Our inspection and alignment customers want a low profile linear motor stage, one axis, to place optics, sensors and small dies. It has to repeat within half a micron and travel at least 20 mm. It sells as a premium product, about 400 a year. It works level in ordinary room air at 10 to 35 °C, bolted to a flat lapped plate. Height is the selling point: 36 mm at most. The body has to fit 120 × 110 mm, cables aside, and the table may sweep 160 mm in all. Keep it under 1.2 kg without cables.

It carries up to 4 kg, with the weight hanging as much as 50 mm to the side. It must push 2.5 N all day and put no more than 5 W into the optics around it. With half a kilo aboard it should make short moves at half a g. People will shove the table against its end with 200 N, and that mustn't break anything. We ship by parcel, so the table has to lock. Service must be able to change the encoder head without disturbing the guides.

It bolts down with four M4 on 75 × 50 mm, long side along the travel, from above and without taking the stage apart. On top it needs M4 on a 55 mm square for brackets, M3 on 25 × 50 mm for sensors (this one needn't be centred), and M4 on 50 × 75 mm so that a second stage can be stacked crosswise. The customers' controllers are three-phase, 48 V, with 5 V Hall inputs and a 20 micron, 1 Vpp encoder input. The motor plug is a male D-sub 25, the encoder plug a male high-density D-sub 26. Add an M5 earth screw.

# The design

## What the loads ask for

Four kilos is about 40 N. Hung 50 mm to the side, with guides 54.4 mm apart, it presses the near guide down with 40 × (50 + 27.2) / 54.4 = 57 N and lifts the far one with 17 N. The guides must hold both ways.

I plan 25 mm of travel: the 20 mm asked for, plus room to line up the work. Half-micron repeatability rules out play, and wires that drag on the table.

## Fitting a motor under the table

| Layout | At the brief's limits | Verdict |
|---|---|---|
| Moving coils | Coil cable flexes with every move and pulls on the table | Out |
| Steel plate under the coils | 0.5 T pulls 0.1 N/mm²; over 60 × 25 mm that is 150 N on the guides | Out |
| Magnets above and below the coils | A second 4 mm magnet, 4 mm yoke and 0.8 mm gap add 8.8 mm; at 36 mm high only 7.7 mm of table is left over the yoke, and the coils no longer lie on the base that cools them | Out |
| One magnet row above fixed, ironless coils | No moving wire, no attraction to the base | Chosen |

The stack from the mounting plane is 4.5 base with its feet, 0.1 film, 0.8 board, 5.3 potted coils, 0.8 gap, 4 magnet and 4 yoke, or 19.5 mm. The carriage and its pads take the other 12.5, which makes 32 mm.

## Three coils, eight magnets

Magnets 10 mm long stand every 12 mm, so a period is 24 mm. The two sides of a coil also lie 12 mm apart. The coil pitch is the real choice:

- 16 mm leaves at most 4 mm of winding in each side, against 7.5.
- 32 mm makes the coils 83.5 mm long together. With 25 mm of travel the magnets would need 108.5 mm, more than the 102 mm carriage.
- 20 mm makes them 59.5 mm long. The 94 mm magnet row covers them even at the stops. Reversing the middle coil puts the phases 120 degrees apart.

Each coil has 195 turns of 0.36 mm wire. A mean turn of 75 mm gives 14.6 m and 2.5 ohm, so about 4.9 ohm through two coils. I estimate 5.3 N/A, to be tested. Then 3 N, which is the 2.5 N push plus drag, takes 0.57 A rms in each of the three coils and 3 × 0.57² × 2.5 = 2.4 W. Short moves can use 2.9 A for about 15 N.

## Guides without play

Recirculating balls enter and leave the load and leave a ripple in the motion. Crossed rollers don't, and they carry load up, down and sideways. I use size 3 ways, 100 mm long, with 14 rollers a side. Seven of them share the 57 N. With the cage lagging at the end of travel, that puts about 18 N on the end roller, and a 200 N preload adds 20 N. A pinion and racks keep each cage from creeping.

Three rails bear on machined shoulders. Four M3 screws push the fourth inward until the play is gone; then its mounting screws lock it. Their 4.8 mm holes let it move 0.4 mm each way.

## Stops that also give access to the bolts

At the end of travel the carriage still covers the mounting screws. With 4.5 mm more to each stop, its edge stands at x = 33.5 and uncovers a 7 mm screw head that starts at 34. The fixed rail would still foul the head, so each mounting hole is slotted 1.5 mm inward: the screw goes down upright, then slides out to its place.

A bar across the carriage carries two paddles, which meet polyurethane buffers. Each pair touches over about 66 mm², so 200 N gives 3 MPa. The bar's arms bend at 100 N × 8.9 mm / 31 mm³ = 29 MPa, and its legs twist to about 42 MPa, low for 7075. A runaway at peak thrust brings at most 15.5 N × 34 mm = 0.53 J.

## Encoder and cables

The scale rides under the carriage's wing and the head stands still, 2.5 mm below it. The 40 mm scale covers the head's 8 mm window over all 25 mm of travel. The head goes in from below on a carrier. The base's window is 0.1 mm wider than the head, which over 30 mm holds yaw to 0.2 degrees. Both cables lie in lanes in the underside, so they go in with their plugs on.

## Materials and processes at 400 a year

| Pieces | Material | Process and what it asks |
|---|---|---|
| Base, carriage | 7075-T6 | Milled, lapped, anodised; rail seats cut in one set-up, round inside corners |
| Stop bar | 7075-T6 | Milled from flat bar; one outline |
| Yoke | S235 | Milled from bright bar, nickel-plated; open magnet seats |
| Coils | Copper | Wound on a mandrel from self-bonding wire |
| Coil frame, potting | PA12, epoxy | Printed from powder, then filled; open nests, level top |
| Motor board | FR4 | Etched and assembled, with a Hall switch and a thermistor in each coil's eye |
| Covers, lid, clamp, carrier | 316 | Laser-cut from one 1.9 mm sheet |
| Transport lock | DC01 | Laser-cut, one bend, zinc-plated |
| Film, buffers | Polyimide, PU | Laser-cut; flat |
| Cage keepers | PU | Compression-moulded, left and right |
| Keeper pegs | 17-4PH | Turned in one chucking |

Bought: the ways with cages, racks and pinions, magnets, readhead, scale, plugs, sleeves and screws. A casting would still need every precise face machined, so at this volume it saves little.

## Building it upside down

1. Peg the frame to the board, lay in and solder the coils, and pot them.
2. Fit film, coil unit, covers and buffers to the base.
3. Bond the magnets to the yoke.
4. On the upturned carriage, fit scale, limit magnets and inner rails. Close the outer rails on their cages with the pinions in sight, then add stop bar and magnet track.
5. Lower the base over it and screw the outer rails.
6. Bolt the base to a lapped plate, set the preload and lock the last rail.
7. Fit the encoder while it reads its scale, then cables, clamp, lid, earth screw and transport lock.

## Check against the brief

| Target | Verdict |
|---|---|
| Repeat within 0.5 micron | To be tested, with the customer's controller |
| Travel 20 mm | Met: 25 mm |
| Height 36 mm | Met: 32 mm |
| Body 120 × 110, sweep 160 mm | Met: about 105 × 96; 136 between stops, about 140 with the buffers crushed |
| Under 1.2 kg | Met: about 1.0 kg |
| 4 kg, 50 mm to the side | Met by calculation: about 38 N on the worst roller with preload, some 0.8 GPa of contact pressure against 4 GPa for hardened steel |
| 2.5 N all day | To be tested; 3 N needs 0.57 A |
| Under 5 W | Met by calculation for the steady push: 2.4 W in the coils and 0.5 W in the head. Half-g moves put 3 × 1² × 2.5 = 7.5 W into the coils while they accelerate, so speeding up and braking may fill about half of the time at most |
| Half a g with 0.5 kg | To be tested; the moving parts weigh about 0.5 kg, so it needs some 5.4 N, or 1 A |
| 200 N at the stops | Met by calculation |
| Locked for shipping | Lock fitted; parcel drop to be tested |
| Head changed, guides untouched | Met, from below with the stage unbolted |
| Bolted down from above | Met, two screws at each end of the stroke |
| Patterns, plugs, earth | Patterns and plugs met; the M3 pattern sits 5 mm off centre. The earth screw is there, but its spot face and thread must be masked from the anodising, which isn't in the model yet |
| Three-phase 48 V, 5 V Hall, 20 micron 1 Vpp | Provided: coils in star, three Hall switches and a head of that type; to be tested with the customer's controller |
| 10 to 35 °C | To be tested; from 20 to 35 °C the aluminium outgrows the steel ways by about 7 microns, which eases the preload. As 200 N spreads the base by an estimated 10 microns, that takes off 140 N at most and leaves at least 60 N |
| Premium cost | Not costed |

Weak spots I accept:

- The preload spreads the base, by an estimated 10 microns bolted down and 22 loose. It is right only on a flat plate.
- Nothing holds the table without power, and nothing is sealed.
- Some top holes go through. A screw more than 5.9 mm in can hit a keeper, so the limit is 4 mm.
- Peak current is for short moves only. In a stall the thermistors trip after an estimated 30 s, with the winding near 120 °C.

design.py (build123d, millimetres) builds the pieces and their assembly, and ends with product, the parts list, where each made piece names the folder of its shop programs. Its other words: bodies: what moves as one, the first standing still; joins: how the copies of a body hold; joints: a tree, each at 0 in the pose drawn; stops: copies that meet at the end of a range; couples: gears, screws, belts and cables; cables: drawn only; order: each copy with the way it comes from, and how far; show: about six seconds of the product at work; stands: false if it is held, hung or bolted down; mounted: what a wall, door or bench holds; beside: lies by the product; tube: a soft hose that may be pinched shut; in_place: wound, tied or threaded where it sits; carries: the load of its use; yearly: how many are made in a year; spec: the ratings, loads, sizes and flows of such a product; tolerances: datums, sizes and fits that matter, by piece. Part 1 of 2:

FILE: design.py
"""Low-profile linear motor stage, 25 mm travel along x: moving magnets, fixed coils, crossed roller guides."""
from math import copysign, pi, radians, tan

from build123d import *


# Stage
HEIGHT = 32
FAR_Y, NEAR_Y = 40.5, -54.5
TRAVEL, OVERTRAVEL = 25, 4.5  # on a buffer the carriage uncovers two mounting screws
STROKE = TRAVEL + 2 * OVERTRAVEL
POSE = 15
ENDS = [-STROKE / 2 - POSE, STROKE / 2 - POSE]
CORNER_R = 1.5
OPEN = 62  # channels and steps run out this far from the middle
POCKET_R, SLOT_W, SLOT_R = 3.5, 5.5, 2.5
SHEET = 1.9
M2_CLEAR, M2_SINK = 2.4, 4.5
M3_CLEAR, M4_CLEAR, M4_BORE = 3.4, 4.5, 7.5
PITCH = {2: 0.4, 3: 0.5, 4: 0.7, 5: 0.8}  # ISO metric coarse
SIDES = (1, -1)
UP, DOWN = (Align.CENTER, Align.CENTER, Align.MIN), (Align.CENTER, Align.CENTER, Align.MAX)


def four(x, y):
    return [(x, y), (-x, y), (-x, -y), (x, -y)]


# Guides: size 3 crossed roller ways, 8 high and 18 across a pair, holes at 25
RAIL_L, RAIL_W, RAIL_H, PAIR_W = 100, 8.3, 8, 18
RAIL_XS = [25 * (i - 1.5) for i in range(4)]
RAIL_HOLE, RAIL_BORE, RAIL_BORE_DEPTH, RAIL_CHAMFER = 3.5, 6, 3.1, 0.5
ROLLER_Y, ROLLER_Z = 27.2, 21.3
INNER_BACK, OUTER_BACK = ROLLER_Y - PAIR_W / 2, ROLLER_Y + PAIR_W / 2
SEAT_Z, RAIL_TOP = ROLLER_Z - RAIL_H / 2, ROLLER_Z + RAIL_H / 2
INNER_SCREWS = [(x, s * (INNER_BACK + RAIL_HOLE)) for s in SIDES for x in RAIL_XS]
OUTER_SCREWS = [(x, s * (OUTER_BACK - RAIL_HOLE)) for s in SIDES for x in RAIL_XS]
CAGE_L, CAGE_T, CAGE_H = RAIL_L - STROKE / 2, 1, 6
ROLLER_D, ROLLER_PITCH, ROLLERS = 3, 5, 14
MODULE, PINION_TEETH, RACK_TEETH, RACK_W, RACK_BACK = 0.25, 20, 32, 0.8, 0.8  # anti-creep gear
PINION_R = MODULE * PINION_TEETH / 2
PINION_TURN = 90 / (pi * PINION_R)  # degrees for each mm of the carriage

# Base
BASE_L, BASE_BOW, BASE_BOTTOM, BASE_TOP = 105, 380, 0.5, 24.8
LIP_Y = -39  # outer edge of the raised reference shoulder
PRELOAD_GAP = 0.8
PRELOAD_L, OUTER_HEAD_Z = 4, 5.5
OUTER_CLEAR, OUTER_BORE = 4.8, 7.8  # the far rail can be set 0.4 each way
SEAT_EDGE, LEDGE_Z = 29.5, 15
FLOOR_Y, FLOOR_Z, FLARE_X, FLARE_ANGLE = 23, 10, 40, 33
MOUNTS, MOUNT_BORE, MOUNT_GRIP = four(75 / 2, 50 / 2), 8, 6.2  # M4 on 75 x 50
MOUNT_SLOT = 1.5  # slotted inward: a screw goes down upright past the fixed rail, then slides out to its place
MOUNT_SLOTS = four(MOUNTS[0][0], MOUNTS[0][1] - MOUNT_SLOT / 2)
FOOT = (12, 8)
SIDE_HOLE_XS, SIDE_HOLE_Z, SIDE_THREAD = (-42.5, -7.5, 7.5, 42.5), 12, 6
EARTH_X, EARTH_Y, EARTH_Z, EARTH_BORE, EARTH_THREAD = 49, -43, 18, 10.5, 10  # the washer lifts the earth lug clear of the spot face
M2_THREAD = 5

# Carriage
CARRIAGE_L, CARRIAGE_BOW, UNDERSIDE = 102, 600, 26.4
PAD_RISE, PAD_Y, PAD_CENTRE, PAD_RADII = 0.3, 17, 90, (87.5, 50)
WING_TOP, LAND_L, LAND_Y = 31.2, 38, NEAR_Y - 0.5
WING_HOLE_XS, WING_HOLE_Z, END_HOLE_Z = (-15, 15), 28.9, 25.8
TOOLING_HOLES, TOOLING_D, TOOLING_DEPTH = [(-25, 0), (25, 0)], 3, 6
RIB_Z, SEAT_OUT, RELIEF_Z, RELIEF_R, WING_LIP = 18, 26.8, 27.5, 1.7, 5
HEAD_SEAT = RAIL_TOP + 2
PAYLOAD_THREAD, PAYLOAD_HOLE = 4, 5.1  # blind over the rollers, so that no chip or screw gets into the guides
STACK_X = 6  # middle of the turned M4 square
BRACKET_HOLES = four(55 / 2, 55 / 2)
# The other M4 holes are tapped through: six open behind the outer rails, and the inner rails close two
M4_HOLES = four(50 / 2, 75 / 2) + [(STACK_X + s * x, s * y) for s in SIDES for x, y in ((37.5, 24), (-24, 37.5))]
M3_HOLES = [(x - 5, y) for x, y in four(25 / 2, 50 / 2)]
DIMPLES = [(x + dx, s * 32.5 + dy) for s in SIDES for x in (-38, 13) for dx, dy in four(4, 3.75)]
DIMPLE_DEPTH = 0.9

# Red cage keepers, on the end holes of the outer rails: a lip hangs over the end of the cage
KEEPERS = four(RAIL_XS[-1], OUTER_BACK - RAIL_HOLE)
KEEPER_T = 0.8
KEEPER_LIP_W, KEEPER_LIP_H = 0.6, 0.7
PEG_D, PEG_BORE = 5.4, 4.2
PEG_FOOT_D, PEG_CHAMFER = RAIL_BORE - 0.06, 0.3

# End stops: a bar across the carriage reaches under both guides, and its paddles run in troughs with a buffer at each end
TROUGH_END, TROUGH_Y, TROUGH_Z = 32, SEAT_EDGE - SLOT_W / 2, 7
BAR_T, BAR_FIT, BAR_TOP, BAR_BRIDGE, BAR_CLEAR = 6, 0.06, 24, 2.2, 0.5
BAR_SCREW_YS, PADDLE_Z = (-8, 8), 8
BUFFER_L = TROUGH_END - STROKE / 2 - (BAR_T - BAR_FIT) / 2
BUFFER_W, BUFFER_H = 5, 8
BUFFERS = four(TROUGH_END, TROUGH_Y)

YOKE_L, YOKE_W, YOKE_H, YOKE_TOP, YOKE_CHAMFER = 100, 25.4, 8, 19.5, 0.5
YOKE_SCREWS, EARS, EAR_R = four(30, 15), (8, 35.4), 3.5  # in ears beside the magnets
POLE, POLES, MAGNET, GLUE, COMB = 12, 8, (10, 25, 4), 0.1, 0.5
MAGNET_XS = [POLE * (i - (POLES - 1) / 2) for i in range(POLES)]
YOKE_WEB = YOKE_H - MAGNET[2]
COIL_XS = [i * POLE * 5 / 3 for i in (-1, 0, 1)]
COIL_L, COIL_W, COIL_H, COIL_BUILD, TURNS, WIRE = 38, 19.5, 5.1, 7.5, 195, 0.36  # AWG 27 in 17 layers of 11 and 12 in turn
MOTOR_FLOOR, FILM_T, BOARD_T, AIR_GAP = 4.5, 0.1, 0.8, 0.8
BOARD_L, BOARD_W, BOARD_PLAY, BOARD_SCREWS = 46, 54.8, 0.6, four(17.5, 24.2)
BOARD_TOP = MOTOR_FLOOR + FILM_T + BOARD_T
MOTOR_TOP = YOKE_TOP - YOKE_H - AIR_GAP
FRAME_H, FRAME_PLAY, FRAME_WALL = MOTOR_TOP - BOARD_TOP, 0.15, 1.6
CUSP_Y, FRAME_PEGS, FRAME_PEG_D, FRAME_PEG_HOLE = 16.3, [(-10, 18.3), (10, 18.3)], 2, 2.2
CHIP_YS = {"pull-up": -6.5, "supply": -3.7, "filter": 4.1, "thermistor": 7}  # beside the Hall switch in each coil's eye
COIL_PADS = [((-20, -9.4), (-10, 14.8)), ((0, 9.4), (10, -14.8)), ((20, -9.4), (10, 14.8))]  # inner and outer lead
NETS = ("U", "V", "W", None, "SCREEN", "GND", "+5V", "H1", "H2", "H3", "PTC")  # a gap and two earthed pads part 48 V from 5 V
TERMINAL_Y = -24
TERMINALS = {net: (2.2 * (i - 5), TERMINAL_Y) for i, net in enumerate(NETS) if net}  # under the board, in the wiring bay

# Floor covers
COVER_END, COVER_EAR, COVER_PLAY = 50, 28, 0.5
COVER_HOLES = [(-32.3, 18.7), (-37.5, 7), (-47, -19.5)]
COVER_SCREWS = [(s * x, s * y) for s in SIDES for x, y in COVER_HOLES]
COVER_TOP = 10.6
COVER_Z = COVER_TOP - SHEET

# Encoder: the head goes in from below on its carrier; a window 0.1 wider holds its yaw to 0.2 degrees, 2.5 under the scale
READHEAD, READHEAD_GRIP, READHEAD_XS = (30, 11, 8), 5.8, (-12, 12)
READHEAD_X, READHEAD_Y, READHEAD_Z, READHEAD_PLAY = -4, LIP_Y - READHEAD[1] / 2, BASE_TOP - READHEAD[2], 0.1
CARRIER, CARRIER_HOLES, CARRIER_THREAD = (49, 10.6), [(-20.5, 0), (20.5, 2.3)], 5
CARRIER_SCREWS = [(READHEAD_X + x, READHEAD_Y + y) for x, y in CARRIER_HOLES]
SCALE, SCALE_Y, TUNNEL_W = (40, 6, 0.2), -45.5, 8  # against the wall of a tunnel 2.7 high, wiped from either end
LIMIT_D, LIMIT_T = 4, 1
LIMITS = [(s * (TRAVEL / 2 + 1 + LIMIT_D / 2), -40.2) for s in SIDES]  # opposite poles out; each trips from 1 mm past the travel to the buffer

# Cables: laid whole into lanes in the underside, under a clamp and a lid
BAY_Y, LID_Z, LID_LEDGE, LID_PLAY, LID_XS = -44.8, 2.5, 0.7, 0.35, (-34, 30)
DUCT_W, DUCT_TOP, TERMINAL_WINDOW = 14, 5.5, (27, 6)
CLAMP_X, CLAMP_Z, CLAMP_SIZE, CLAMP_HOLE_XS = 42.5, 4.8, (12, 14), (-3, 3)  # seats on the rib between the lanes
CLAMP_XS = [CLAMP_X + x for x in CLAMP_HOLE_XS]
GROMMET_D, GROMMET_X, GROMMET_L, SQUEEZE = 5, 38, 12, 0.8
CABLE_D, LANE_TOP = 4, CLAMP_Z + GROMMET_D - SQUEEZE
CABLE_Z = (CLAMP_Z + LANE_TOP) / 2
MOTOR_CABLE_Y, ENCODER_CABLE_Y = CABLE_YS = [BAY_Y + s * 4.6 for s in SIDES]
DROP_X = 28  # the encoder's cable sweeps down at a radius of four diameters
PLUG_X, PLUG_H, MOTOR_PLUG_Y, ENCODER_PLUG_Y = 175, 16, -65, -118

LOCK_W, LOCK_R, LOCK_AT = 10, 1.2, (30, 66)
LOCK_SPAN, LOCK_RISE, LOCK_REACH = SIDE_HOLE_XS[3] - SIDE_HOLE_XS[2], HEIGHT - SIDE_HOLE_Z, M4_HOLES[-1][1] - NEAR_Y


# Outlines
def patch(x0, x1, y0, y1, radius=0):
    with BuildSketch() as plan:
        with Locations(((x0 + x1) / 2, (y0 + y1) / 2)):
            Rectangle(abs(x1 - x0), abs(y1 - y0))
        if radius:
            fillet(plan.vertices(), radius)
    return plan.sketch


def lane(y0, y1):
    """A strip that runs out at both ends."""
    return patch(-OPEN, OPEN, y0, y1)


def bowed_plan(length, bow):
    with BuildSketch() as plan:
        add(lane(NEAR_Y, FAR_Y))
        for s in SIDES:
            with Locations(Location((s * (length / 2 - bow), 0), 90)):
                Circle(bow, mode=Mode.INTERSECT)
        fillet(plan.vertices(), CORNER_R)
    return plan.sketch


def floor_plan(end=OPEN, inset=0):
    """The floor between the ledges, flaring toward both ends."""
    waist = FLOOR_Y - inset
    mouth = waist + (end - FLARE_X) * tan(radians(FLARE_ANGLE))
    half = [(FLARE_X, -waist), (end, -mouth), (end, mouth), (FLARE_X, waist)]
    with BuildSketch() as plan:
        Polygon(*[(s * x, s * y) for s in SIDES for x, y in half], align=None)
        fillet([v for v in plan.vertices() if abs(v.X) > FLARE_X + 1], POCKET_R - inset)
    return plan.sketch


def coil_plan(grow):
    """The three coils together, grown all round."""
    with BuildSketch() as plan:
        RectangleRounded(2 * (COIL_XS[-1] + grow) + COIL_W, COIL_L + 2 * grow, COIL_W / 2 + grow)
    return plan.sketch


def board_plan(grow=0):
    with BuildSketch() as plan:
        RectangleRounded(BOARD_L + 2 * grow, BOARD_W + 2 * grow, 3 + grow)
        add(coil_plan(FRAME_PLAY + FRAME_WALL + grow))
        fillet([v for v in plan.vertices() if COIL_L / 2 < abs(v.Y) < FLOOR_Y], 1.5)
    return plan.sketch


def nests_plan():
    """A nest for each coil; the cusps between them set the pitch."""
    with BuildSketch() as plan:
        with Locations(*[(x, 0) for x in COIL_XS]):
            SlotOverall(COIL_L + 2 * FRAME_PLAY, COIL_W + 2 * FRAME_PLAY, rotation=90)
        Rectangle(2 * COIL_XS[-1], 2 * CUSP_Y)
    return plan.sketch


def slot(x0, x1, y):
    return patch(x0, x1, y - SLOT_W / 2, y + SLOT_W / 2, SLOT_R)


def terminal_window(grow=0):
    x, y = [size / 2 + grow for size in TERMINAL_WINDOW]
    return patch(-x, x, TERMINAL_Y - y, TERMINAL_Y + y, SLOT_R + grow)


def duct_plan(grow=0):
    """From the motor cable's lane to the board's terminals."""
    return patch(-DUCT_W / 2 - grow, DUCT_W / 2 + grow, BAY_Y, TERMINAL_Y, SLOT_R) + terminal_window(grow)


def lid_plan(end=OPEN, play=0):
    y0, y1 = ENCODER_CABLE_Y - SLOT_W / 2 - LID_LEDGE, MOTOR_CABLE_Y + SLOT_W / 2
    return patch(LID_XS[0] - 4.5 + play, end - play, y0 + play, y1 - play, POCKET_R - play) + duct_plan(LID_LEDGE - play)


def feet_plan():
    with BuildSketch() as plan:
        with Locations(*MOUNT_SLOTS):
            RectangleRounded(*FOOT, 1)
    return plan.sketch


def mounts_plan(width):
    with BuildSketch() as plan:
        with Locations(*MOUNT_SLOTS):
            SlotCenterToCenter(MOUNT_SLOT, width, rotation=90)
    return plan.sketch


def carriage_plan():
    with BuildSketch() as plan:
        add(bowed_plan(CARRIAGE_L, CARRIAGE_BOW))
        with Locations((0, NEAR_Y)):
            Trapezoid(LAND_L + 3, NEAR_Y - LAND_Y, 20, rotation=180, align=(Align.CENTER, Align.MIN))
        fillet([v for v in plan.vertices() if abs(v.X) < LAND_L and v.Y > LAND_Y + 0.1], 7)
    return plan.sketch


def pads_plan():
    """Four contact pads: parts of two rings."""
    with BuildSketch() as plan:
        with Locations((PAD_CENTRE, 0), (-PAD_CENTRE, 0)):
            Circle(PAD_RADII[0])
            Circle(PAD_RADII[1], mode=Mode.SUBTRACT)
        add(lane(-PAD_Y, PAD_Y), mode=Mode.SUBTRACT)
        add(lane(NEAR_Y, -NEAR_Y), mode=Mode.INTERSECT)
        fillet([v for v in plan.vertices() if abs(v.Y) < PAD_Y + 1], 1)
    return plan.sketch


def yoke_plan():
    with BuildSketch() as plan:
        Rectangle(YOKE_L, YOKE_W)
        with GridLocations(2 * YOKE_SCREWS[0][0], 0, 2, 1):
            RectangleRounded(*EARS, 1)
        fillet([v for v in plan.vertices() if abs(v.X) < YOKE_L / 2 - 1 and abs(v.Y) < YOKE_W / 2 + 1], EAR_R)
    return plan.sketch


def stop_bar_plan():
    """Across the stage and up: a bridge over the yoke, legs beside it, arms under the guides, paddles."""
    inside, outside, tip = YOKE_W / 2 + BAR_CLEAR, INNER_BACK - BAR_CLEAR, SEAT_EDGE - BAR_CLEAR
    low, high = MOTOR_TOP + AIR_GAP, SEAT_Z - BAR_CLEAR
    half = [(inside, BAR_TOP - BAR_BRIDGE), (inside, low), (FLOOR_Y, low), (FLOOR_Y, PADDLE_Z), (tip, PADDLE_Z), (tip, high), (outside, high), (outside, BAR_TOP)]
    with BuildSketch() as plan:
        Polygon(*half, *[(-y, z) for y, z in reversed(half)], align=None)
        fillet([v for v in plan.vertices() if v.Y > PADDLE_Z], RELIEF_R)
    return plan.sketch


def carrier_plan():
    """One corner is cut away for the cable."""
    with BuildSketch() as plan:
        Rectangle(*CARRIER)
        add(patch(READHEAD[0] / 2, OPEN, -OPEN, -0.8), mode=Mode.SUBTRACT)
        fillet(plan.vertices(), 1.5)
        with Locations(*CARRIER_HOLES):
            Circle(M3_CLEAR / 2, mode=Mode.SUBTRACT)
    return plan.sketch


def lock_plan(neck):
    """The bar that lies on the base, with that length of neck."""
    with BuildSketch() as plan:
        SlotCenterToCenter(LOCK_SPAN, LOCK_W)
        add(patch(-LOCK_W / 2, LOCK_W / 2, 0, neck))
        fillet([v for v in plan.vertices() if abs(v.X) < LOCK_W and 0 < v.Y < LOCK_W], 5)
        with GridLocations(LOCK_SPAN, 0, 2, 1):
            Circle(M4_CLEAR / 2, mode=Mode.SUBTRACT)
    return plan.sketch


def base_steps():
    """Outline and floor of each cut in the top of the base. The floor stays 8 thick beyond the motor, to hold the guides' preload."""
    reach, wall = READHEAD[0] / 2 + 2, LIP_Y - READHEAD[1] - READHEAD_PLAY
    window = patch(READHEAD_X - reach, READHEAD_X + reach, wall, LIP_Y, SLOT_R) + slot(0, DROP_X, wall + SLOT_W / 2)
    return {"far wall": (lane(SEAT_EDGE, OPEN), BASE_TOP),
            "encoder deck": (lane(-OPEN, LIP_Y), BASE_TOP),
            "rail seats": (lane(-OUTER_BACK, OUTER_BACK + PRELOAD_GAP), SEAT_Z),
            "ledges": (lane(-SEAT_EDGE, SEAT_EDGE), LEDGE_Z),
            "floor": (floor_plan(), FLOOR_Z),
            "cover seats": (floor_plan(COVER_END + COVER_PLAY), COVER_Z),
            "motor pocket": (board_plan(BOARD_PLAY), MOTOR_FLOOR),
            "mounting counterbores": (mounts_plan(MOUNT_BORE), MOUNT_GRIP),
            "troughs": (slot(-TROUGH_END, TROUGH_END, TROUGH_Y) + slot(-TROUGH_END, TROUGH_END, -TROUGH_Y), TROUGH_Z),
            "readhead window": (window, READHEAD_Z - SHEET)}


def bay_steps():
    """Outline and ceiling of each cut in the underside of the base."""
    x, y = CARRIER[0] / 2 + 1.5, READHEAD[1] / 2 + 0.3
    return {"lid seat": (lid_plan(), LID_Z),
            "readhead bay": (patch(READHEAD_X - x, READHEAD_X + x, READHEAD_Y - y, READHEAD_Y + y, POCKET_R), READHEAD_Z),
            "encoder cable drop": (slot(READHEAD_X + READHEAD[0] / 2, GROMMET_X - 1, ENCODER_CABLE_Y), READHEAD_Z),
            "cable lanes": (slot(DROP_X, OPEN, ENCODER_CABLE_Y) + slot(0, OPEN, MOTOR_CABLE_Y), LANE_TOP),
            "clamp seat": (patch(CLAMP_X - CLAMP_SIZE[0] / 2 - LID_PLAY, OPEN, *CABLE_YS, SLOT_R), CLAMP_Z),
            "duct": (duct_plan(), DUCT_TOP),
            "mounting slots": (mounts_plan(M4_CLEAR), MOUNT_GRIP + 0.5)}


def carriage_steps():
    """Outlines and ceiling of each cut in the underside of the carriage."""
    wall = SCALE_Y - SCALE[1] / 2
    ears = [patch(x - EARS[0], x + EARS[0], -OPEN, OPEN) for x, _ in YOKE_SCREWS[:2]]
    return {"yoke seat": ([lane(-YOKE_W / 2 - 0.5, YOKE_W / 2 + 0.5)], YOKE_TOP),
            "ear seats": (ears, YOKE_TOP),
            "stop bar slot": ([patch(-BAR_T / 2, BAR_T / 2, -OPEN, OPEN)], BAR_TOP),
            "rail seats": ([lane(s * INNER_BACK, s * OPEN) for s in SIDES], RAIL_TOP),
            "underside": ([lane(s * SEAT_OUT, s * OPEN) for s in SIDES], UNDERSIDE),
            "scale tunnel": ([lane(wall, wall + TUNNEL_W)], RELIEF_Z),
            "tunnel mouths": ([patch(s * (SCALE[0] / 2 + 1), s * OPEN, NEAR_Y + WING_LIP, wall + TUNNEL_W, SLOT_R) for s in SIDES], RELIEF_Z)}


def facing(way, *points):
    """Places on a face that looks along way."""
    return Locations(*[Plane(point, z_dir=way) for point in points])


def bore(d, depth):
    Cylinder(d / 2, depth, align=DOWN, mode=Mode.SUBTRACT)


def tapped(size, depth):
    """A blind ISO metric thread, drilled three pitches deeper."""
    bore(size, depth)
    bore(size - PITCH[size], depth + 3 * PITCH[size])


# Made pieces
def make_base():
    with BuildPart() as base:
        with BuildSketch(Plane.XY.offset(BASE_BOTTOM)):
            add(bowed_plan(BASE_L, BASE_BOW))
        extrude(amount=RAIL_TOP - BASE_BOTTOM)
        extrude(feet_plan(), BASE_BOTTOM)
        for plan, floor in base_steps().values():
            with BuildSketch(Plane.XY.offset(floor)):
                add(plan)
            extrude(amount=HEIGHT, mode=Mode.SUBTRACT)
        for plan, ceiling in bay_steps().values():
            extrude(plan, ceiling, mode=Mode.SUBTRACT)
        # From above
        with Locations(*[(x, y, COVER_Z) for x, y in COVER_SCREWS]):
            tapped(2, M2_THREAD)
        with Locations(*[(x, y, MOTOR_FLOOR) for x, y in BOARD_SCREWS]):
            bore(2, MOTOR_FLOOR)
        # From below
        with facing((0, 0, -1), *[(x, y, 0) for x, y in OUTER_SCREWS]):
            bore(OUTER_BORE, OUTER_HEAD_Z)
            bore(OUTER_CLEAR, SEAT_Z)
        with facing((0, 0, -1), *[(x, BAY_Y, LID_Z) for x in LID_XS], *[(x, BAY_Y, CLAMP_Z) for x in CLAMP_XS]):
            tapped(2, M2_THREAD)
        with facing((0, 0, -1), *[(x, y, READHEAD_Z) for x, y in CARRIER_SCREWS]):
            tapped(3, CARRIER_THREAD)
        # Sides and cable end
        with facing((0, -1, 0), *[(x, NEAR_Y, SIDE_HOLE_Z) for x in SIDE_HOLE_XS]):
            tapped(4, SIDE_THREAD)
        with facing((0, 1, 0), *[(x, FAR_Y, ROLLER_Z) for x in RAIL_XS]):
            bore(3, FAR_Y - OUTER_BACK)  # preload screws
        with facing((1, 0, 0), (EARTH_X, EARTH_Y, EARTH_Z)):
            Cylinder(EARTH_BORE / 2, OPEN - EARTH_X, align=UP, mode=Mode.SUBTRACT)
            tapped(5, EARTH_THREAD)
    return base.part


def make_carriage():
    with BuildPart() as carriage:
        with BuildSketch(Plane.XY.offset(RIB_Z)):
            add(carriage_plan())
        extrude(amount=HEIGHT - RIB_Z)
        with BuildSketch(Plane.XY.offset(HEIGHT)):
            add(lane(-OPEN, OPEN))
            add(pads_plan(), mode=Mode.SUBTRACT)
        extrude(amount=-PAD_RISE, mode=Mode.SUBTRACT)
        with BuildSketch(Plane.XY.offset(WING_TOP)):
            add(lane(-OPEN, -FAR_Y))
        extrude(amount=HEIGHT, mode=Mode.SUBTRACT)
        for plans, ceiling in carriage_steps().values():
            with BuildSketch(Plane.XY.offset(ceiling)):
                add(plans)
            extrude(amount=-HEIGHT, mode=Mode.SUBTRACT)
        with Locations(*[(x, y, HEIGHT) for x, y in INNER_SCREWS]):
            bore(M4_BORE, HEIGHT - HEAD_SEAT)
            bore(M4_CLEAR, HEIGHT - RAIL_TOP)
        with Locations(*[(x, y, HEIGHT) for x, y in M4_HOLES]):
            bore(4, HEIGHT - RAIL_TOP)
        for size, holes in ((4, BRACKET_HOLES), (3, M3_HOLES)):
            with Locations(*[(x, y, HEIGHT) for x, y in holes]):
                bore(size, PAYLOAD_THREAD)
                bore(size - PITCH[size], PAYLOAD_HOLE)
        with Locations(*[(x, y, HEIGHT) for x, y in TOOLING_HOLES]):
            bore(TOOLING_D, TOOLING_DEPTH)
        with facing((0, 0, -1), *[(x, y, YOKE_TOP) for x, y in YOKE_SCREWS], *[(0, y, BAR_TOP) for y in BAR_SCREW_YS]):
            tapped(2, M2_THREAD)
        with facing((0, 0, -1), *[(x, y, UNDERSIDE) for x, y in LIMITS]):
            bore(LIMIT_D + 2 * GLUE, RELIEF_Z + LIMIT_T - UNDERSIDE)
        with Locations(*[(x, y, HEIGHT) for x, y in DIMPLES]):
            Cone(0, DIMPLE_DEPTH, DIMPLE_DEPTH, align=DOWN, mode=Mode.SUBTRACT)
        with facing((0, -1, 0), *[(x, LAND_Y, WING_HOLE_Z) for x in WING_HOLE_XS]):
            tapped(3, PAYLOAD_THREAD)
        with facing((-1, 0, 0), (-CARRIAGE_L / 2, 0, END_HOLE_Z)):
            tapped(3, SIDE_THREAD)
    return carriage.part


def make_yoke():
    """Back iron with a seat for each magnet; its back lies on z = 0."""
    seat = MAGNET[0] + 2 * GLUE
    with BuildPart() as yoke:
        extrude(yoke_plan(), YOKE_H)
        chamfer([e for e in yoke.edges().group_by(Axis.Z)[0] if abs(e.center().X) > YOKE_L / 2 - 1], YOKE_CHAMFER)
        with Locations((0, 0, YOKE_WEB + COMB)):
            Box(2 * MAGNET_XS[-1] + seat, OPEN, YOKE_H, align=UP, mode=Mode.SUBTRACT)
        with Locations(*[(x, 0, YOKE_WEB) for x in MAGNET_XS]):
            Box(seat, OPEN, YOKE_H, align=UP, mode=Mode.SUBTRACT)
        with Locations(*YOKE_SCREWS):
            Hole(M2_CLEAR / 2)
    return yoke.part


def make_coil():
    with BuildPart() as coil:
        with BuildSketch():
            SlotOverall(COIL_L, COIL_W, rotation=90)
            SlotOverall(COIL_L - 2 * COIL_BUILD, COIL_W - 2 * COIL_BUILD, rotation=90, mode=Mode.SUBTRACT)
        extrude(amount=COIL_H)
    return coil.part


def make_coil_frame():
    with BuildPart() as frame:
        with BuildSketch():
            add(coil_plan(FRAME_PLAY + FRAME_WALL))
            add(nests_plan(), mode=Mode.SUBTRACT)
        extrude(amount=FRAME_H)
        with Locations(*FRAME_PEGS):
            Cylinder(FRAME_PEG_D / 2, BOARD_T - 0.1, align=DOWN)
    return frame.part


def make_potting():
    coil = make_coil()
    with BuildPart() as potting:
        extrude(nests_plan(), FRAME_H)
        with Locations(*[(x, 0) for x in COIL_XS]):
            add(coil, mode=Mode.SUBTRACT)
            Box(3.2, 3.4, 1.9, align=UP, mode=Mode.SUBTRACT)  # Hall switches
        with Locations(*[(x, y) for x in COIL_XS for y in CHIP_YS.values()]):
            Box(2, 1.2, 1.1, align=UP, mode=Mode.SUBTRACT)  # 0603 chips
    return potting.part


def make_motor_board():
    with BuildPart() as board:
        extrude(board_plan(), BOARD_T)
        with Locations(*BOARD_SCREWS):
            Hole(M2_CLEAR / 2)
        with Locations(*FRAME_PEGS):
            Hole(FRAME_PEG_HOLE / 2)
    return board.part


def make_insulating_film():
    """Notched at the terminals."""
    x, y = [size / 2 - 0.5 for size in TERMINAL_WINDOW]
    with BuildPart() as film:
        extrude(board_plan() - patch(-x, x, -OPEN, TERMINAL_Y + y, 1), FILM_T)
        with Locations(*BOARD_SCREWS):
            Hole(M2_CLEAR / 2)
    return film.part


def sunk_plate(plan, holes):
    """A piece of sheet, countersunk from above for M2 screws."""
    with BuildPart() as plate:
        extrude(plan, SHEET)
        with Locations(*[(x, y, SHEET) for x, y in holes]):
            CounterSinkHole(M2_CLEAR / 2, M2_SINK / 2, counter_sink_angle=90)
    return plate.part


def make_floor_cover():
    with BuildSketch() as plan:
        add(floor_plan(COVER_END, COVER_PLAY))
        add(patch(-OPEN, -COVER_EAR, -OPEN, OPEN), mode=Mode.INTERSECT)
        add(coil_plan(FRAME_PLAY + FRAME_WALL + COVER_PLAY), mode=Mode.SUBTRACT)
        add(mounts_plan(MOUNT_BORE), mode=Mode.SUBTRACT)
    return sunk_plate(plan.sketch, COVER_HOLES)


def make_bay_lid():
    """Outer face up."""
    with BuildSketch() as plan:
        add(lid_plan(CLAMP_X + CLAMP_SIZE[0] / 2, LID_PLAY))
        mirror(about=Plane.XZ, mode=Mode.REPLACE)
    return sunk_plate(plan.sketch, [(x, -BAY_Y) for x in LID_XS])


def make_cable_clamp():
    with BuildSketch() as plan:
        RectangleRounded(*CLAMP_SIZE, 1.5)
    return sunk_plate(plan.sketch, [(x, 0) for x in CLAMP_HOLE_XS])


def make_readhead_carrier():
    with BuildPart() as carrier:
        extrude(carrier_plan(), SHEET)
        with Locations(*[(x, 0) for x in READHEAD_XS]):
            Hole(2 / 2)
    return carrier.part


def make_stop_bar():
    with BuildPart() as bar:
        extrude(stop_bar_plan(), (BAR_T - BAR_FIT) / 2, both=True)
        with facing((0, 1, 0), *[(y, BAR_TOP, 0) for y in BAR_SCREW_YS]):
            bore(M2_CLEAR, BAR_BRIDGE)
    return bar.part


def make_buffer():
    """Its round end, at the origin, is bonded in the end of a trough."""
    with BuildPart() as buffer:
        extrude(slot(-OPEN, 0, 0) & patch(-BUFFER_L, 1, -BUFFER_W / 2, BUFFER_W / 2, 0.5), BUFFER_H)
    return buffer.part


def make_transport_lock():
    with BuildPart() as lock:
        extrude(lock_plan(LOCK_RISE - LOCK_R), SHEET)
        revolve(lock.faces().sort_by(Axis.Y)[-1], Axis((0, LOCK_RISE - LOCK_R, SHEET + LOCK_R), (1, 0, 0)), 90)
        with BuildSketch(Plane.XZ.offset(-LOCK_RISE)):
            add(patch(-LOCK_W / 2, LOCK_W / 2, SHEET + LOCK_R, SHEET + LOCK_REACH))
            with Locations((0, SHEET + LOCK_REACH)):
                Circle(LOCK_W / 2)
                Circle(M4_CLEAR / 2, mode=Mode.SUBTRACT)
        extrude(amount=-SHEET)
    return lock.part


def make_right_keeper():
    """Round its hole; the lip hangs over the rail's face at -y."""
    face = RAIL_HOLE - RAIL_W
    with BuildPart() as keeper:
        with BuildSketch(Plane.XY.offset(-KEEPER_LIP_H)) as plan:
            add(patch(face, RAIL_HOLE, face - KEEPER_LIP_W, RAIL_HOLE))
            fillet([v for v in plan.vertices() if v.X > 0 or v.Y < 0], 0.5)
            fillet(plan.vertices().sort_by_distance((face, RAIL_HOLE, 0))[0], 3)
            Circle(PEG_D / 2, mode=Mode.SUBTRACT)
        extrude(amount=KEEPER_LIP_H + KEEPER_T)
        with BuildSketch(Plane.YZ) as rail:
            add(patch(face, OPEN, -RAIL_H, 0))
            chamfer(rail.vertices(), RAIL_CHAMFER)
        extrude(amount=OPEN, both=True, mode=Mode.SUBTRACT)
    return keeper.part


def make_left_keeper():
    return mirror(make_right_keeper(), Plane.YZ)


def make_keeper_peg():
    """A hollow peg that stands in the rail's counterbore."""
    with BuildPart() as peg:
        Cylinder(PEG_FOOT_D / 2, RAIL_BORE_DEPTH, align=UP)
        Cylinder(PEG_D / 2, RAIL_BORE_DEPTH + KEEPER_T, align=UP)
        chamfer(peg.edges().sort_by(Axis.Z)[0], PEG_CHAMFER)
        Hole(PEG_BORE / 2)
    return peg.part


# Bought pieces
def make_rail():
    """About the rollers' line: the back faces +y, the counterbores face up."""
    face, hole_y = PAIR_W / 2 - RAIL_W, PAIR_W / 2 - RAIL_HOLE
    with BuildPart() as rail:
        with BuildSketch(Plane.YZ) as section:
            add(patch(face, PAIR_W / 2, -RAIL_H / 2, RAIL_H / 2))
            chamfer(section.vertices(), RAIL_CHAMFER)
            Rectangle(ROLLER_D, ROLLER_D, rotation=45, mode=Mode.SUBTRACT)
            Rectangle(2 * (PINION_R + RACK_BACK), RACK_W, mode=Mode.SUBTRACT)
        extrude(amount=RAIL_L / 2, both=True)
        with Locations(*[(x, hole_y, RAIL_H / 2) for x in RAIL_XS]):
            CounterBoreHole(2, RAIL_BORE / 2, RAIL_BORE_DEPTH)
    return rail.part


def make_roller_cage():
    xs = sorted(s * (CAGE_L / 2 - ROLLER_PITCH * (i + 0.5)) for s in SIDES for i in range(ROLLERS // 2))
    with BuildPart() as cage:
        Box(CAGE_L, CAGE_T, CAGE_H)
        with Locations(*[Location((x, 0, 0), (45 + 90 * i, 0, 0)) for i, x in enumerate(xs)]):
            Cylinder(ROLLER_D / 2, ROLLER_D - 0.2)
        Box(2 * PINION_R + 1, CAGE_T, RACK_W - 0.1, mode=Mode.SUBTRACT)
        Cylinder(0.3, CAGE_H / 2, mode=Mode.SUBTRACT)
    return cage.part


def tooth(pitch_line, way):
    """A tooth that stands on x = pitch_line and points along way."""
    flank = [(pitch_line + way * h * MODULE, MODULE * (0.7 - h * tan(radians(20)))) for h in (-1.3, 1)]  # straight flanks
    return (flank + [(x, -y) for x, y in reversed(flank)])[::-way]


def make_pinion():
    with BuildPart() as pinion:
        with BuildSketch():
            Circle(PINION_R - 1.25 * MODULE)
            with PolarLocations(0, PINION_TEETH):
                Polygon(*tooth(PINION_R, 1), align=None)
        extrude(amount=RACK_W / 2 - 0.1, both=True)
        Cylinder(0.28, CAGE_H / 2 - 0.2)
    return pinion.part


def make_rack():
    """About the rollers' line, like its rail."""
    half = RACK_TEETH * pi * MODULE / 2
    with BuildPart() as rack:
        with BuildSketch():
            add(patch(-half, half, PINION_R + 1.25 * MODULE, PINION_R + RACK_BACK))
            with GridLocations(pi * MODULE, 0, RACK_TEETH, 1):
                Polygon(*tooth(PINION_R, -1), rotation=90, align=None)
        extrude(amount=RACK_W / 2, both=True)
    return rack.part


def make_block(size):
    with BuildPart() as block:
        Box(*size, align=UP)
    return block.part


def make_ring(d, length, hole=0):
    with BuildPart() as ring:
        Cylinder(d / 2, length, align=UP)
        if hole:
            Hole(hole / 2)
    return ring.part


def make_readhead():
    length, width, height = READHEAD
    with BuildPart() as head:
        with BuildSketch():
            RectangleRounded(length, width, 1.5)
        extrude(amount=height)
        with Locations(*[(x, 0, height) for x in READHEAD_XS]):
            CounterBoreHole(M2_CLEAR / 2, 2.2, height - READHEAD_GRIP)
        with Locations((-READHEAD_X, SCALE_Y - READHEAD_Y, height)):
            Box(8, 5, 0.3, align=DOWN, mode=Mode.SUBTRACT)  # window
    return head.part


def make_plug(width, rows, pitch, row_pitch, pin_d):
    """A D-sub plug to MIL-DTL-24308 in its hood; rows are pins and stagger in pitches; the cable enters at the origin."""
    with BuildPart() as plug:
        with BuildSketch() as hood:
            Polygon((0, -8), (22, -width / 2), (38, -width / 2), (38, width / 2), (22, width / 2), (0, 8), align=None)
            fillet(hood.vertices(), 2)
        extrude(amount=PLUG_H / 2, both=True)
        with BuildSketch(Plane.YZ.offset(38)) as shell:
            Trapezoid(width - 12.5, 9.3, 80)
            fillet(shell.vertices(), 2.5)
            offset(amount=-0.5, mode=Mode.SUBTRACT)
            for i, (pins, stagger) in enumerate(rows):
                with Locations((pitch * stagger, row_pitch * (i - (len(rows) - 1) / 2))), GridLocations(pitch, 0, pins, 1):
                    Circle(pin_d / 2)
        extrude(amount=6)
    return plug.part


def socket(z, across_flats, depth):
    with BuildSketch(Plane.XY.offset(z)) as hexagon:
        RegularPolygon(across_flats / 2, 6, major_radius=False)
    extrude(hexagon.sketch, -depth, mode=Mode.SUBTRACT)


def make_cap_screw(d, length):
    head, key = {2: (3.8, 1.5), 3: (5.5, 2.5), 4: (7, 3)}[d]
    with BuildPart() as screw:
        Cylinder(head / 2, d, align=UP)
        chamfer(screw.edges().sort_by(Axis.Z)[-1], d / 10)
        Cylinder(d / 2, length, align=DOWN)
        socket(d, key, 0.55 * d)
    return screw.part


def make_sunk_screw(d, length):
    with BuildPart() as screw:
        Cone(d / 2, 1.12 * d, 0.62 * d, align=DOWN)
        Cylinder(d / 2, length, align=DOWN)
        socket(0, 0.65 * d, 0.44 * d)
    return screw.part


def make_earth_screw():
    with BuildPart() as screw:
        Cylinder(9.5 / 2, 2.75, align=UP)
        fillet(screw.edges().sort_by(Axis.Z)[-1], 2.3)
        Cylinder(5 / 2, 10, align=DOWN)
        socket(2.75, 3, 1.6)
    return screw.part


def make_preload_screw():
    with BuildPart() as screw:
        Cylinder(3 / 2, PRELOAD_L, align=DOWN)
        chamfer(screw.edges().sort_by(Axis.Z)[0], 0.35)
        socket(0, 1.5, 1.5)
    return screw.part

if __name__ == "__main__":
    OVER = (180, 0, 0)
    rail, rack, cage, pinion = make_rail(), make_rack(), make_roller_cage(), make_pinion()
    coil, magnet, limit = make_coil(), make_block(MAGNET), make_ring(LIMIT_D, LIMIT_T)
    cover, buffer, peg, grommet = make_floor_cover(), make_buffer(), make_keeper_peg(), make_ring(GROMMET_D, GROMMET_L, CABLE_D)
    m4x6, m4x16, sunk_m2x6 = make_cap_screw(4, 6), make_cap_screw(4, 16), make_sunk_screw(2, 6)
    m2x4, m2x6, m2x8 = make_cap_screw(2, 4), make_cap_screw(2, 6), make_cap_screw(2, 8)
    outer = [Location((0, s * ROLLER_Y, ROLLER_Z), (0, 0, 90 - s * 90)) for s in SIDES]
    inner = [Location((POSE, s * ROLLER_Y, ROLLER_Z), (180, 0, 90 - s * 90)) for s in SIDES]
    assembly = Compound(children=[
        Location((0, 0, 0)) * make_base(),  # Base-1
        Location((POSE, 0, 0)) * make_carriage(),  # Carriage-1
        *[place * rail for place in outer + inner],  # Rail
        *[place * rack for place in outer + inner],  # Rack
        *[Location((POSE / 2, s * ROLLER_Y, ROLLER_Z)) * cage for s in SIDES],  # Roller cage
        *[Location((POSE / 2, s * ROLLER_Y, ROLLER_Z), (0, 0, s * POSE * PINION_TURN)) * pinion for s in SIDES],  # Pinion
        *[Location((x, y, OUTER_HEAD_Z), OVER) * m4x16 for x, y in OUTER_SCREWS],  # Outer rail screw
        *[Location((POSE + x, y, HEAD_SEAT)) * m4x6 for x, y in INNER_SCREWS],  # Inner rail screw, thread lock
        *[Location((x, OUTER_BACK + PRELOAD_L, ROLLER_Z), (-90, 0, 0)) * make_preload_screw() for x in RAIL_XS],  # Preload screw, thread lock
        *[Location((x, y, RAIL_TOP - RAIL_BORE_DEPTH)) * peg for x, y in KEEPERS],  # Keeper peg
        *[Location((x, y, RAIL_TOP), (0, 0, 180 * (y < 0))) * make_left_keeper() for x, y in KEEPERS[::2]],  # Left keeper
        *[Location((x, y, RAIL_TOP), (0, 0, 180 * (y < 0))) * make_right_keeper() for x, y in KEEPERS[1::2]],  # Right keeper
        Location((POSE, 0, 0), (90, 90, 0)) * make_stop_bar(),  # Stop bar-1
        *[Location((POSE, y, BAR_TOP - BAR_BRIDGE), OVER) * m2x6 for y in BAR_SCREW_YS],  # Stop bar screw, thread lock
        *[Location((x, y, TROUGH_Z), (0, 0, 180 * (x < 0))) * buffer for x, y in BUFFERS],  # Buffer
        Location((POSE, 0, YOKE_TOP), OVER) * make_yoke(),  # Yoke-1
        *[Location((POSE + x, y, YOKE_TOP - YOKE_WEB), OVER) * m2x8 for x, y in YOKE_SCREWS],  # Yoke screw, thread lock
        *[Location((POSE + x, 0, YOKE_TOP - YOKE_H)) * magnet for x in MAGNET_XS],  # Drive magnet
        Location((0, 0, MOTOR_FLOOR)) * make_insulating_film(),  # Insulating film-1
        Location((0, 0, MOTOR_FLOOR + FILM_T)) * make_motor_board(),  # Motor board-1
        *[Location((x, 0, BOARD_TOP)) * coil for x in COIL_XS],  # Coil
        Location((0, 0, BOARD_TOP)) * make_coil_frame(),  # Coil frame-1
        Location((0, 0, BOARD_TOP)) * make_potting(),  # Potting-1
        *[Location((x, y, BOARD_TOP)) * m2x4 for x, y in BOARD_SCREWS],  # Board screw, thread lock
        *[Location((0, 0, COVER_Z), (0, 0, turn)) * cover for turn in (0, 180)],  # Floor cover
        *[Location((x, y, COVER_TOP)) * sunk_m2x6 for x, y in COVER_SCREWS],  # Cover screw, thread lock
        Location((READHEAD_X, READHEAD_Y, READHEAD_Z)) * make_readhead(),  # Readhead-1
        *[Location((READHEAD_X + x, READHEAD_Y, READHEAD_Z + READHEAD_GRIP)) * m2x8 for x in READHEAD_XS],  # Readhead screw, thread lock
        Location((READHEAD_X, READHEAD_Y, READHEAD_Z - SHEET)) * make_readhead_carrier(),  # Readhead carrier-1
        *[Location((x, y, READHEAD_Z - SHEET), OVER) * make_cap_screw(3, 6) for x, y in CARRIER_SCREWS],  # Carrier screw, thread lock
        Location((POSE, SCALE_Y, RELIEF_Z), OVER) * make_block(SCALE),  # Scale-1
        *[Location((POSE + x, y, RELIEF_Z)) * limit for x, y in LIMITS],  # Limit magnet
        *[Location((GROMMET_X, y, CABLE_Z), (0, 90, 0)) * grommet for y in CABLE_YS],  # Sleeve grommet
        Location((CLAMP_X, BAY_Y, CLAMP_Z), OVER) * make_cable_clamp(),  # Cable clamp-1
        *[Location((x, BAY_Y, CLAMP_Z - SHEET), OVER) * sunk_m2x6 for x in CLAMP_XS],  # Clamp screw, thread lock
        Location((0, 0, LID_Z), OVER) * make_bay_lid(),  # Bay lid-1
        *[Location((x, BAY_Y, LID_Z - SHEET), OVER) * sunk_m2x6 for x in LID_XS],  # Cover screw, thread lock
        Location((EARTH_X, EARTH_Y, EARTH_Z), (0, 90, 0)) * make_ring(10, 1, 5.3),  # Earth washer-1
        Location((EARTH_X + 1, EARTH_Y, EARTH_Z), (0, 90, 0)) * make_earth_screw(),  # Earth screw-1
        Location((PLUG_X, MOTOR_PLUG_Y, PLUG_H / 2)) * make_plug(53, [(13, 0), (12, 0)], 2.77, 2.84, 1),  # Motor plug-1
        Location((PLUG_X, ENCODER_PLUG_Y, PLUG_H / 2)) * make_plug(39.2, [(9, -0.25), (9, 0.25), (8, 0.25)], 2.29, 1.98, 0.76),  # Encoder plug-1
        Location((*LOCK_AT, 0), (0, 0, 180)) * make_transport_lock(),  # Transport lock-1
        *[Location((LOCK_AT[0] + LOCK_W * i, LOCK_AT[1] - 14, 4), OVER) * m4x6 for i in (1, 2, 3)],  # Transport screw
    ])


def copies(name, last, first=1):
    return [f"{name}-{i}" for i in range(first, last + 1)]


def put(names, way, travel=40):
    return {"put": names, "from": way, "travel": travel}


def cable(d, finish, *points):
    return {"d": d, "finish": finish, "through": [["base", list(at), list(way)] for at, way in points]}


def clamped(y):
    return [((x, y, CABLE_Z), REAR) for x in (GROMMET_X, GROMMET_X + GROMMET_L)]


def coil_lead(x, pad, radius):
    """From the round end of the coil at x, at that radius, down to its pad."""
    centre = Vector(x, copysign(COIL_L - COIL_W, pad[1]) / 2, BOARD_TOP + WIRE / 2)
    end = Vector(*pad, centre.Z)
    start = centre + (end - centre).normalized() * radius + (0, 0, 1)
    return cable(WIRE, "copper", (start, end - start), (end, end - start))


def guide(n, side):
    """On the upturned carriage: the moving rail is screwed against its shoulder, then the fixed rail closes on the cage, the pinion timed in sight."""
    return [{"group": f"moving way {n}", "steps": [{"put": [f"Rail-{n + 2}"]}, put([f"Rack-{n + 2}"], [0, side, 0])]},
            put([f"@moving way {n}"], BELOW), put(copies("Inner rail screw, thread lock", 4 * n, 4 * n - 3), ABOVE),
            put([f"Roller cage-{n}", f"Pinion-{n}"], [0, side, 0]),
            {"group": f"fixed way {n}", "steps": [{"put": [f"Rail-{n}"]}, put([f"Rack-{n}"], [0, -side, 0]),
                                                  put(copies("Keeper peg", 2 * n, 2 * n - 1), ABOVE), put([f"Left keeper-{n}", f"Right keeper-{n}"], ABOVE)]},
            put([f"@fixed way {n}"], [0, side, 0])]


ABOVE, BELOW, FRONT, REAR, FAR = [0, 0, 1], [0, 0, -1], [-1, 0, 0], [1, 0, 0], [0, 1, 0]
CAGE = "anti-creep crossed roller cage, size 3, 14 rollers, with pinion"
MOTOR_SPLIT = (14, MOTOR_CABLE_Y, LID_Z + CABLE_D / 2)  # the jacket ends on the straight
ENCODER_START = (READHEAD_X + READHEAD[0] / 2, READHEAD_Y - 3.3, READHEAD_Z + 3.5)  # the head's own cable
LAPPED = {"place": 0.004, "ra": 0.4}

product = {
    "name": "Low-profile linear motor stage, 25 mm travel",
    "yearly": 400,
    "pieces": {
        "Base": {"folder": "base", "material": "aluminium 7075-T6", "finish": "black anodised"},
        "Carriage": {"folder": "carriage", "material": "aluminium 7075-T6", "finish": "black anodised"},
        "Yoke": {"folder": "yoke", "material": "mild steel S235", "finish": "nickel"},
        "Coil": {"folder": "coil", "material": "copper winding", "finish": "copper"},
        "Coil frame": {"folder": "coil_frame", "material": "PA12", "finish": "#c4c6bc plastic"},
        "Potting": {"folder": "potting", "material": "cast epoxy", "finish": "#b06a10 plastic"},
        "Motor board": {"folder": "motor_board", "material": "FR4", "finish": "green plastic"},
        "Insulating film": {"folder": "insulating_film", "material": "polyimide film", "finish": "#c07a18 plastic"},
        "Floor cover": {"folder": "floor_cover", "material": "stainless steel 316", "finish": "blackened steel"},
        "Bay lid": {"folder": "bay_lid", "material": "stainless steel 316", "finish": "blackened steel"},
        "Cable clamp": {"folder": "cable_clamp", "material": "stainless steel 316", "finish": "blackened steel"},
        "Readhead carrier": {"folder": "readhead_carrier", "material": "stainless steel 316", "finish": "stainless steel"},
        "Transport lock": {"folder": "transport_lock", "material": "steel DC01", "finish": "zinc steel"},
        "Stop bar": {"folder": "stop_bar", "material": "aluminium 7075-T6", "finish": "black anodised"},
        "Buffer": {"folder": "buffer", "material": "rubber PU", "finish": "#b81c1c plastic"},
        "Left keeper": {"folder": "left_keeper", "material": "rubber PU", "finish": "#b81c1c plastic"},
        "Right keeper": {"folder": "right_keeper", "material": "rubber PU", "finish": "#b81c1c plastic"},
        "Keeper peg": {"folder": "keeper_peg", "material": "stainless steel 17-4PH", "finish": "blackened steel"},
        "Rail": {"bought": "crossed roller way, size 3 x 100, hardened and ground", "material": "stainless steel 440C", "finish": "stainless steel", "grams": 45,
                 "threads": [{"male": False, "d": 4, "pitch": PITCH[4], "from": [x, PAIR_W / 2 - RAIL_HOLE, -RAIL_H / 2],
                              "to": [x, PAIR_W / 2 - RAIL_HOLE, RAIL_H / 2 - RAIL_BORE_DEPTH]} for x in RAIL_XS]},
        "Rack": {"bought": "anti-creep rack for size 3 ways, module 0.25", "material": "brass", "finish": "brass", "grams": 0.1},
        "Roller cage": {"bought": CAGE, "material": "stainless steel 440C", "finish": "stainless steel", "grams": 3},
        "Pinion": {"bought": CAGE, "material": "brass", "finish": "brass", "grams": 0.1},
        "Drive magnet": {"bought": "neodymium block magnet 25 x 10 x 4, N48H, nickel-plated", "material": "neodymium", "finish": "nickel", "grams": 7.5},
        "Limit magnet": {"bought": "MAGNET 4x1"},
        "Readhead": {"bought": "optical encoder readhead with screened cable, 20 micron, 1 Vpp, index and magnetic limit sensors, 5 V 0.5 W", "material": "aluminium", "finish": "dark grey paint", "grams": 6},
        "Scale": {"bought": "steel tape scale 40 x 6, 20 micron, reference mark, self-adhesive", "material": "stainless steel", "finish": "gold", "grams": 0.3},
        "Sleeve grommet": {"bought": "rubber cable sleeve 4 x 5 x 12", "material": "rubber CR", "finish": "black rubber", "grams": 0.15, "tube": GROMMET_D},
        "Motor plug": {"bought": "D-sub 25 male plug, metal hood, with identity memory", "material": "zinc", "finish": "nickel", "grams": 60},
        "Encoder plug": {"bought": "high-density D-sub 26 male plug, metal hood", "material": "zinc", "finish": "nickel", "grams": 45},
        "Outer rail screw": {"bought": "ISO4762 M4x16", "finish": "stainless steel"},
        "Inner rail screw, thread lock": {"bought": "ISO4762 M4x6", "finish": "stainless steel"},
        "Preload screw, thread lock": {"bought": "ISO4026 M3x4", "finish": "stainless steel"},
        "Yoke screw, thread lock": {"bought": "ISO4762 M2x8", "finish": "stainless steel"},
        "Stop bar screw, thread lock": {"bought": "ISO4762 M2x6", "finish": "stainless steel"},
        "Carrier screw, thread lock": {"bought": "ISO4762 M3x6", "finish": "stainless steel"},
        "Transport screw": {"bought": "ISO4762 M4x6", "finish": "stainless steel"},
        "Board screw, thread lock": {"bought": "ISO4762 M2x4", "finish": "stainless steel"},
        "Readhead screw, thread lock": {"bought": "ISO4762 M2x8", "finish": "stainless steel"},
        "Cover screw, thread lock": {"bought": "ISO10642 M2x6", "finish": "stainless steel"},
        "Clamp screw, thread lock": {"bought": "ISO10642 M2x6", "finish": "stainless steel"},
        "Earth screw": {"bought": "ISO7380 M5x10", "finish": "stainless steel"},
        "Earth washer": {"bought": "ISO7089 M5", "finish": "stainless steel"},
    },
    "bodies": {
        "base": ["Base-1"],
        "carriage": ["Carriage-1", "Yoke-1", "Scale-1", *copies("Rail", 4, 3), *copies("Rack", 4, 3), *copies("Inner rail screw, thread lock", 8),
                     *copies("Yoke screw, thread lock", 4), *copies("Drive magnet", POLES), *copies("Limit magnet", 2),
                     "Stop bar-1", *copies("Stop bar screw, thread lock", 2)],
        **{f"cage {n}": [f"Roller cage-{n}"] for n in (1, 2)},
        **{f"pinion {n}": [f"Pinion-{n}"] for n in (1, 2)},
    },
    "joins": [
        *[[f"Rack-{n}", f"Rail-{n}", "glue"] for n in range(1, 5)],  # the guides' maker fits the racks and sells each way as a set
        *[[f"Keeper peg-{n}", f"Rail-{(n + 1) // 2}", "glue"] for n in range(1, 5)],
        *[[f"{hand} keeper-{n}", f"Rail-{n}", "glue"] for hand in ("Left", "Right") for n in (1, 2)],
        *[[name, "Yoke-1", "glue"] for name in copies("Drive magnet", POLES)],  # north and south out in turn
        *[[name, "Carriage-1", "glue"] for name in ("Scale-1", *copies("Limit magnet", 2))],
        *[[name, "Base-1", "glue"] for name in copies("Buffer", 4)],  # at the round end, which a blow only presses
        *[[name, "Motor board-1", "solder"] for name in copies("Coil", 3)],  # the two leads are soldered; the resin holds the winding
        ["Coil frame-1", "Motor board-1", "glue"],
        *[["Potting-1", name, "glue"] for name in ("Coil frame-1", "Motor board-1", *copies("Coil", 3))],
    ],
    "joints": [
        # 25 mm of travel and 4.5 more to each stop; only the servo holds a place, and without power the carriage runs free
        {"name": "travel", "type": "slide", "on": "base", "moves": "carriage", "at": [POSE, 0, ROLLER_Z], "axis": REAR, "range": ENDS},
        *[{"name": f"cage {n}", "type": "slide", "on": "base", "moves": f"cage {n}", "at": [POSE / 2, s * ROLLER_Y, ROLLER_Z], "axis": REAR,
           "range": [end / 2 for end in ENDS]} for n, s in enumerate(SIDES, 1)],
        *[{"name": f"pinion {n}", "type": "hinge", "on": f"cage {n}", "moves": f"pinion {n}", "at": [POSE / 2, s * ROLLER_Y, ROLLER_Z],
           "axis": [0, 0, s]} for n, s in enumerate(SIDES, 1)],
    ],
    "couples": [
        *[{"follows": f"pinion {n}", "drive": "travel", "ratio": PINION_TURN, "between": [f"Pinion-{n}", f"Rack-{n + 2}"]} for n in (1, 2)],
        *[{"follows": f"cage {n}", "drive": f"pinion {n}", "ratio": 0.5 / PINION_TURN, "between": [f"Rack-{n}", f"Pinion-{n}"]} for n in (1, 2)],
    ],
    "stops": [{"joint": "travel", "at": ENDS[x > 0], "between": ["Stop bar-1", f"Buffer-{n}"]} for n, (x, _) in enumerate(BUFFERS, 1)],
    "cables": [
        cable(CABLE_D, "black rubber", (MOTOR_SPLIT, REAR), *clamped(MOTOR_CABLE_Y), ((68, -41.5, 8.5), (1, -0.35, 0)),
              ((96, -52, 5.5), (1, -0.45, -0.1)), ((128, -66.5, 3), (1, -0.4, 0)), ((PLUG_X, MOTOR_PLUG_Y, PLUG_H / 2), REAR)),
        cable(CABLE_D, "black rubber", (ENCODER_START, REAR), ((24.5, -48.8, 13.5), (0.75, -0.1, -1)), *clamped(ENCODER_CABLE_Y),
              ((76, -51.5, 4.5), (1, -0.2, -0.1)), ((122, -70, 3), (1, -0.65, 0)), ((PLUG_X, ENCODER_PLUG_Y, PLUG_H / 2), REAR)),
        *[cable(1 if net in "UVW" else 0.6, "grey plastic", (MOTOR_SPLIT, FRONT), ((0.3 * x, -33, (LID_Z + DUCT_TOP) / 2), FAR),
                ((0.55 * x, TERMINAL_Y - 3, MOTOR_FLOOR - 0.6), (x / 12, 1, 0)), ((x, y, MOTOR_FLOOR - 0.3), (x / 12, 1, 0.1)))
          for net, (x, y) in TERMINALS.items()],
        *[coil_lead(x, pad, radius) for x, pads in zip(COIL_XS, COIL_PADS) for pad, radius in zip(pads, (COIL_W / 2 - COIL_BUILD, COIL_W / 2))],
    ],
    "order": [
        {"put": ["Base-1"]},
        put(["Insulating film-1"], ABOVE),
        {"group": "coil unit", "steps": [{"put": ["Motor board-1"]}, put(["Coil frame-1"], ABOVE), put(copies("Coil", 3), ABOVE),
                                         {"put": ["Potting-1"], "in_place": "poured"}]},
        put(["@coil unit"], ABOVE), put(copies("Board screw, thread lock", 4), ABOVE),
        put(copies("Floor cover", 2), ABOVE), put(copies("Cover screw, thread lock", 6), ABOVE),
        put(copies("Buffer", 4), ABOVE),
        {"group": "magnet track", "steps": [{"put": ["Yoke-1"]}, put(copies("Drive magnet", POLES), BELOW)]},
        {"group": "table", "steps": [{"put": ["Carriage-1"]}, put(["Scale-1", *copies("Limit magnet", 2)], BELOW), *guide(1, 1), *guide(2, -1),
                                     put(["Stop bar-1"], BELOW), put(copies("Stop bar screw, thread lock", 2), BELOW),
                                     put(["@magnet track"], BELOW), put(copies("Yoke screw, thread lock", 4), BELOW)]},
        put(["@table"], ABOVE), put(copies("Outer rail screw", 8), BELOW),  # still upside down: the base is lowered over the table
        # the preload is set and the far rail locked with the base bolted down as in use, on a lapped plate with holes for the key
        put(copies("Preload screw, thread lock", 4), FAR),
        {"group": "encoder", "steps": [{"put": ["Readhead carrier-1"]}, put(["Readhead-1"], ABOVE), put(copies("Readhead screw, thread lock", 2), ABOVE)]},
        put(["@encoder"], BELOW), put(copies("Carrier screw, thread lock", 2), BELOW),  # tightened while the head reads its scale
        put(copies("Sleeve grommet", 2), BELOW), put(["Cable clamp-1"], BELOW), put(copies("Clamp screw, thread lock", 2), BELOW),
        put(["Bay lid-1"], BELOW), put(copies("Cover screw, thread lock", 8, 7), BELOW),
        put(["Earth washer-1"], REAR), put(["Earth screw-1"], REAR), put(["Motor plug-1", "Encoder plug-1"], REAR),
        put(["Transport lock-1", *copies("Transport screw", 3)], ABOVE),
    ],
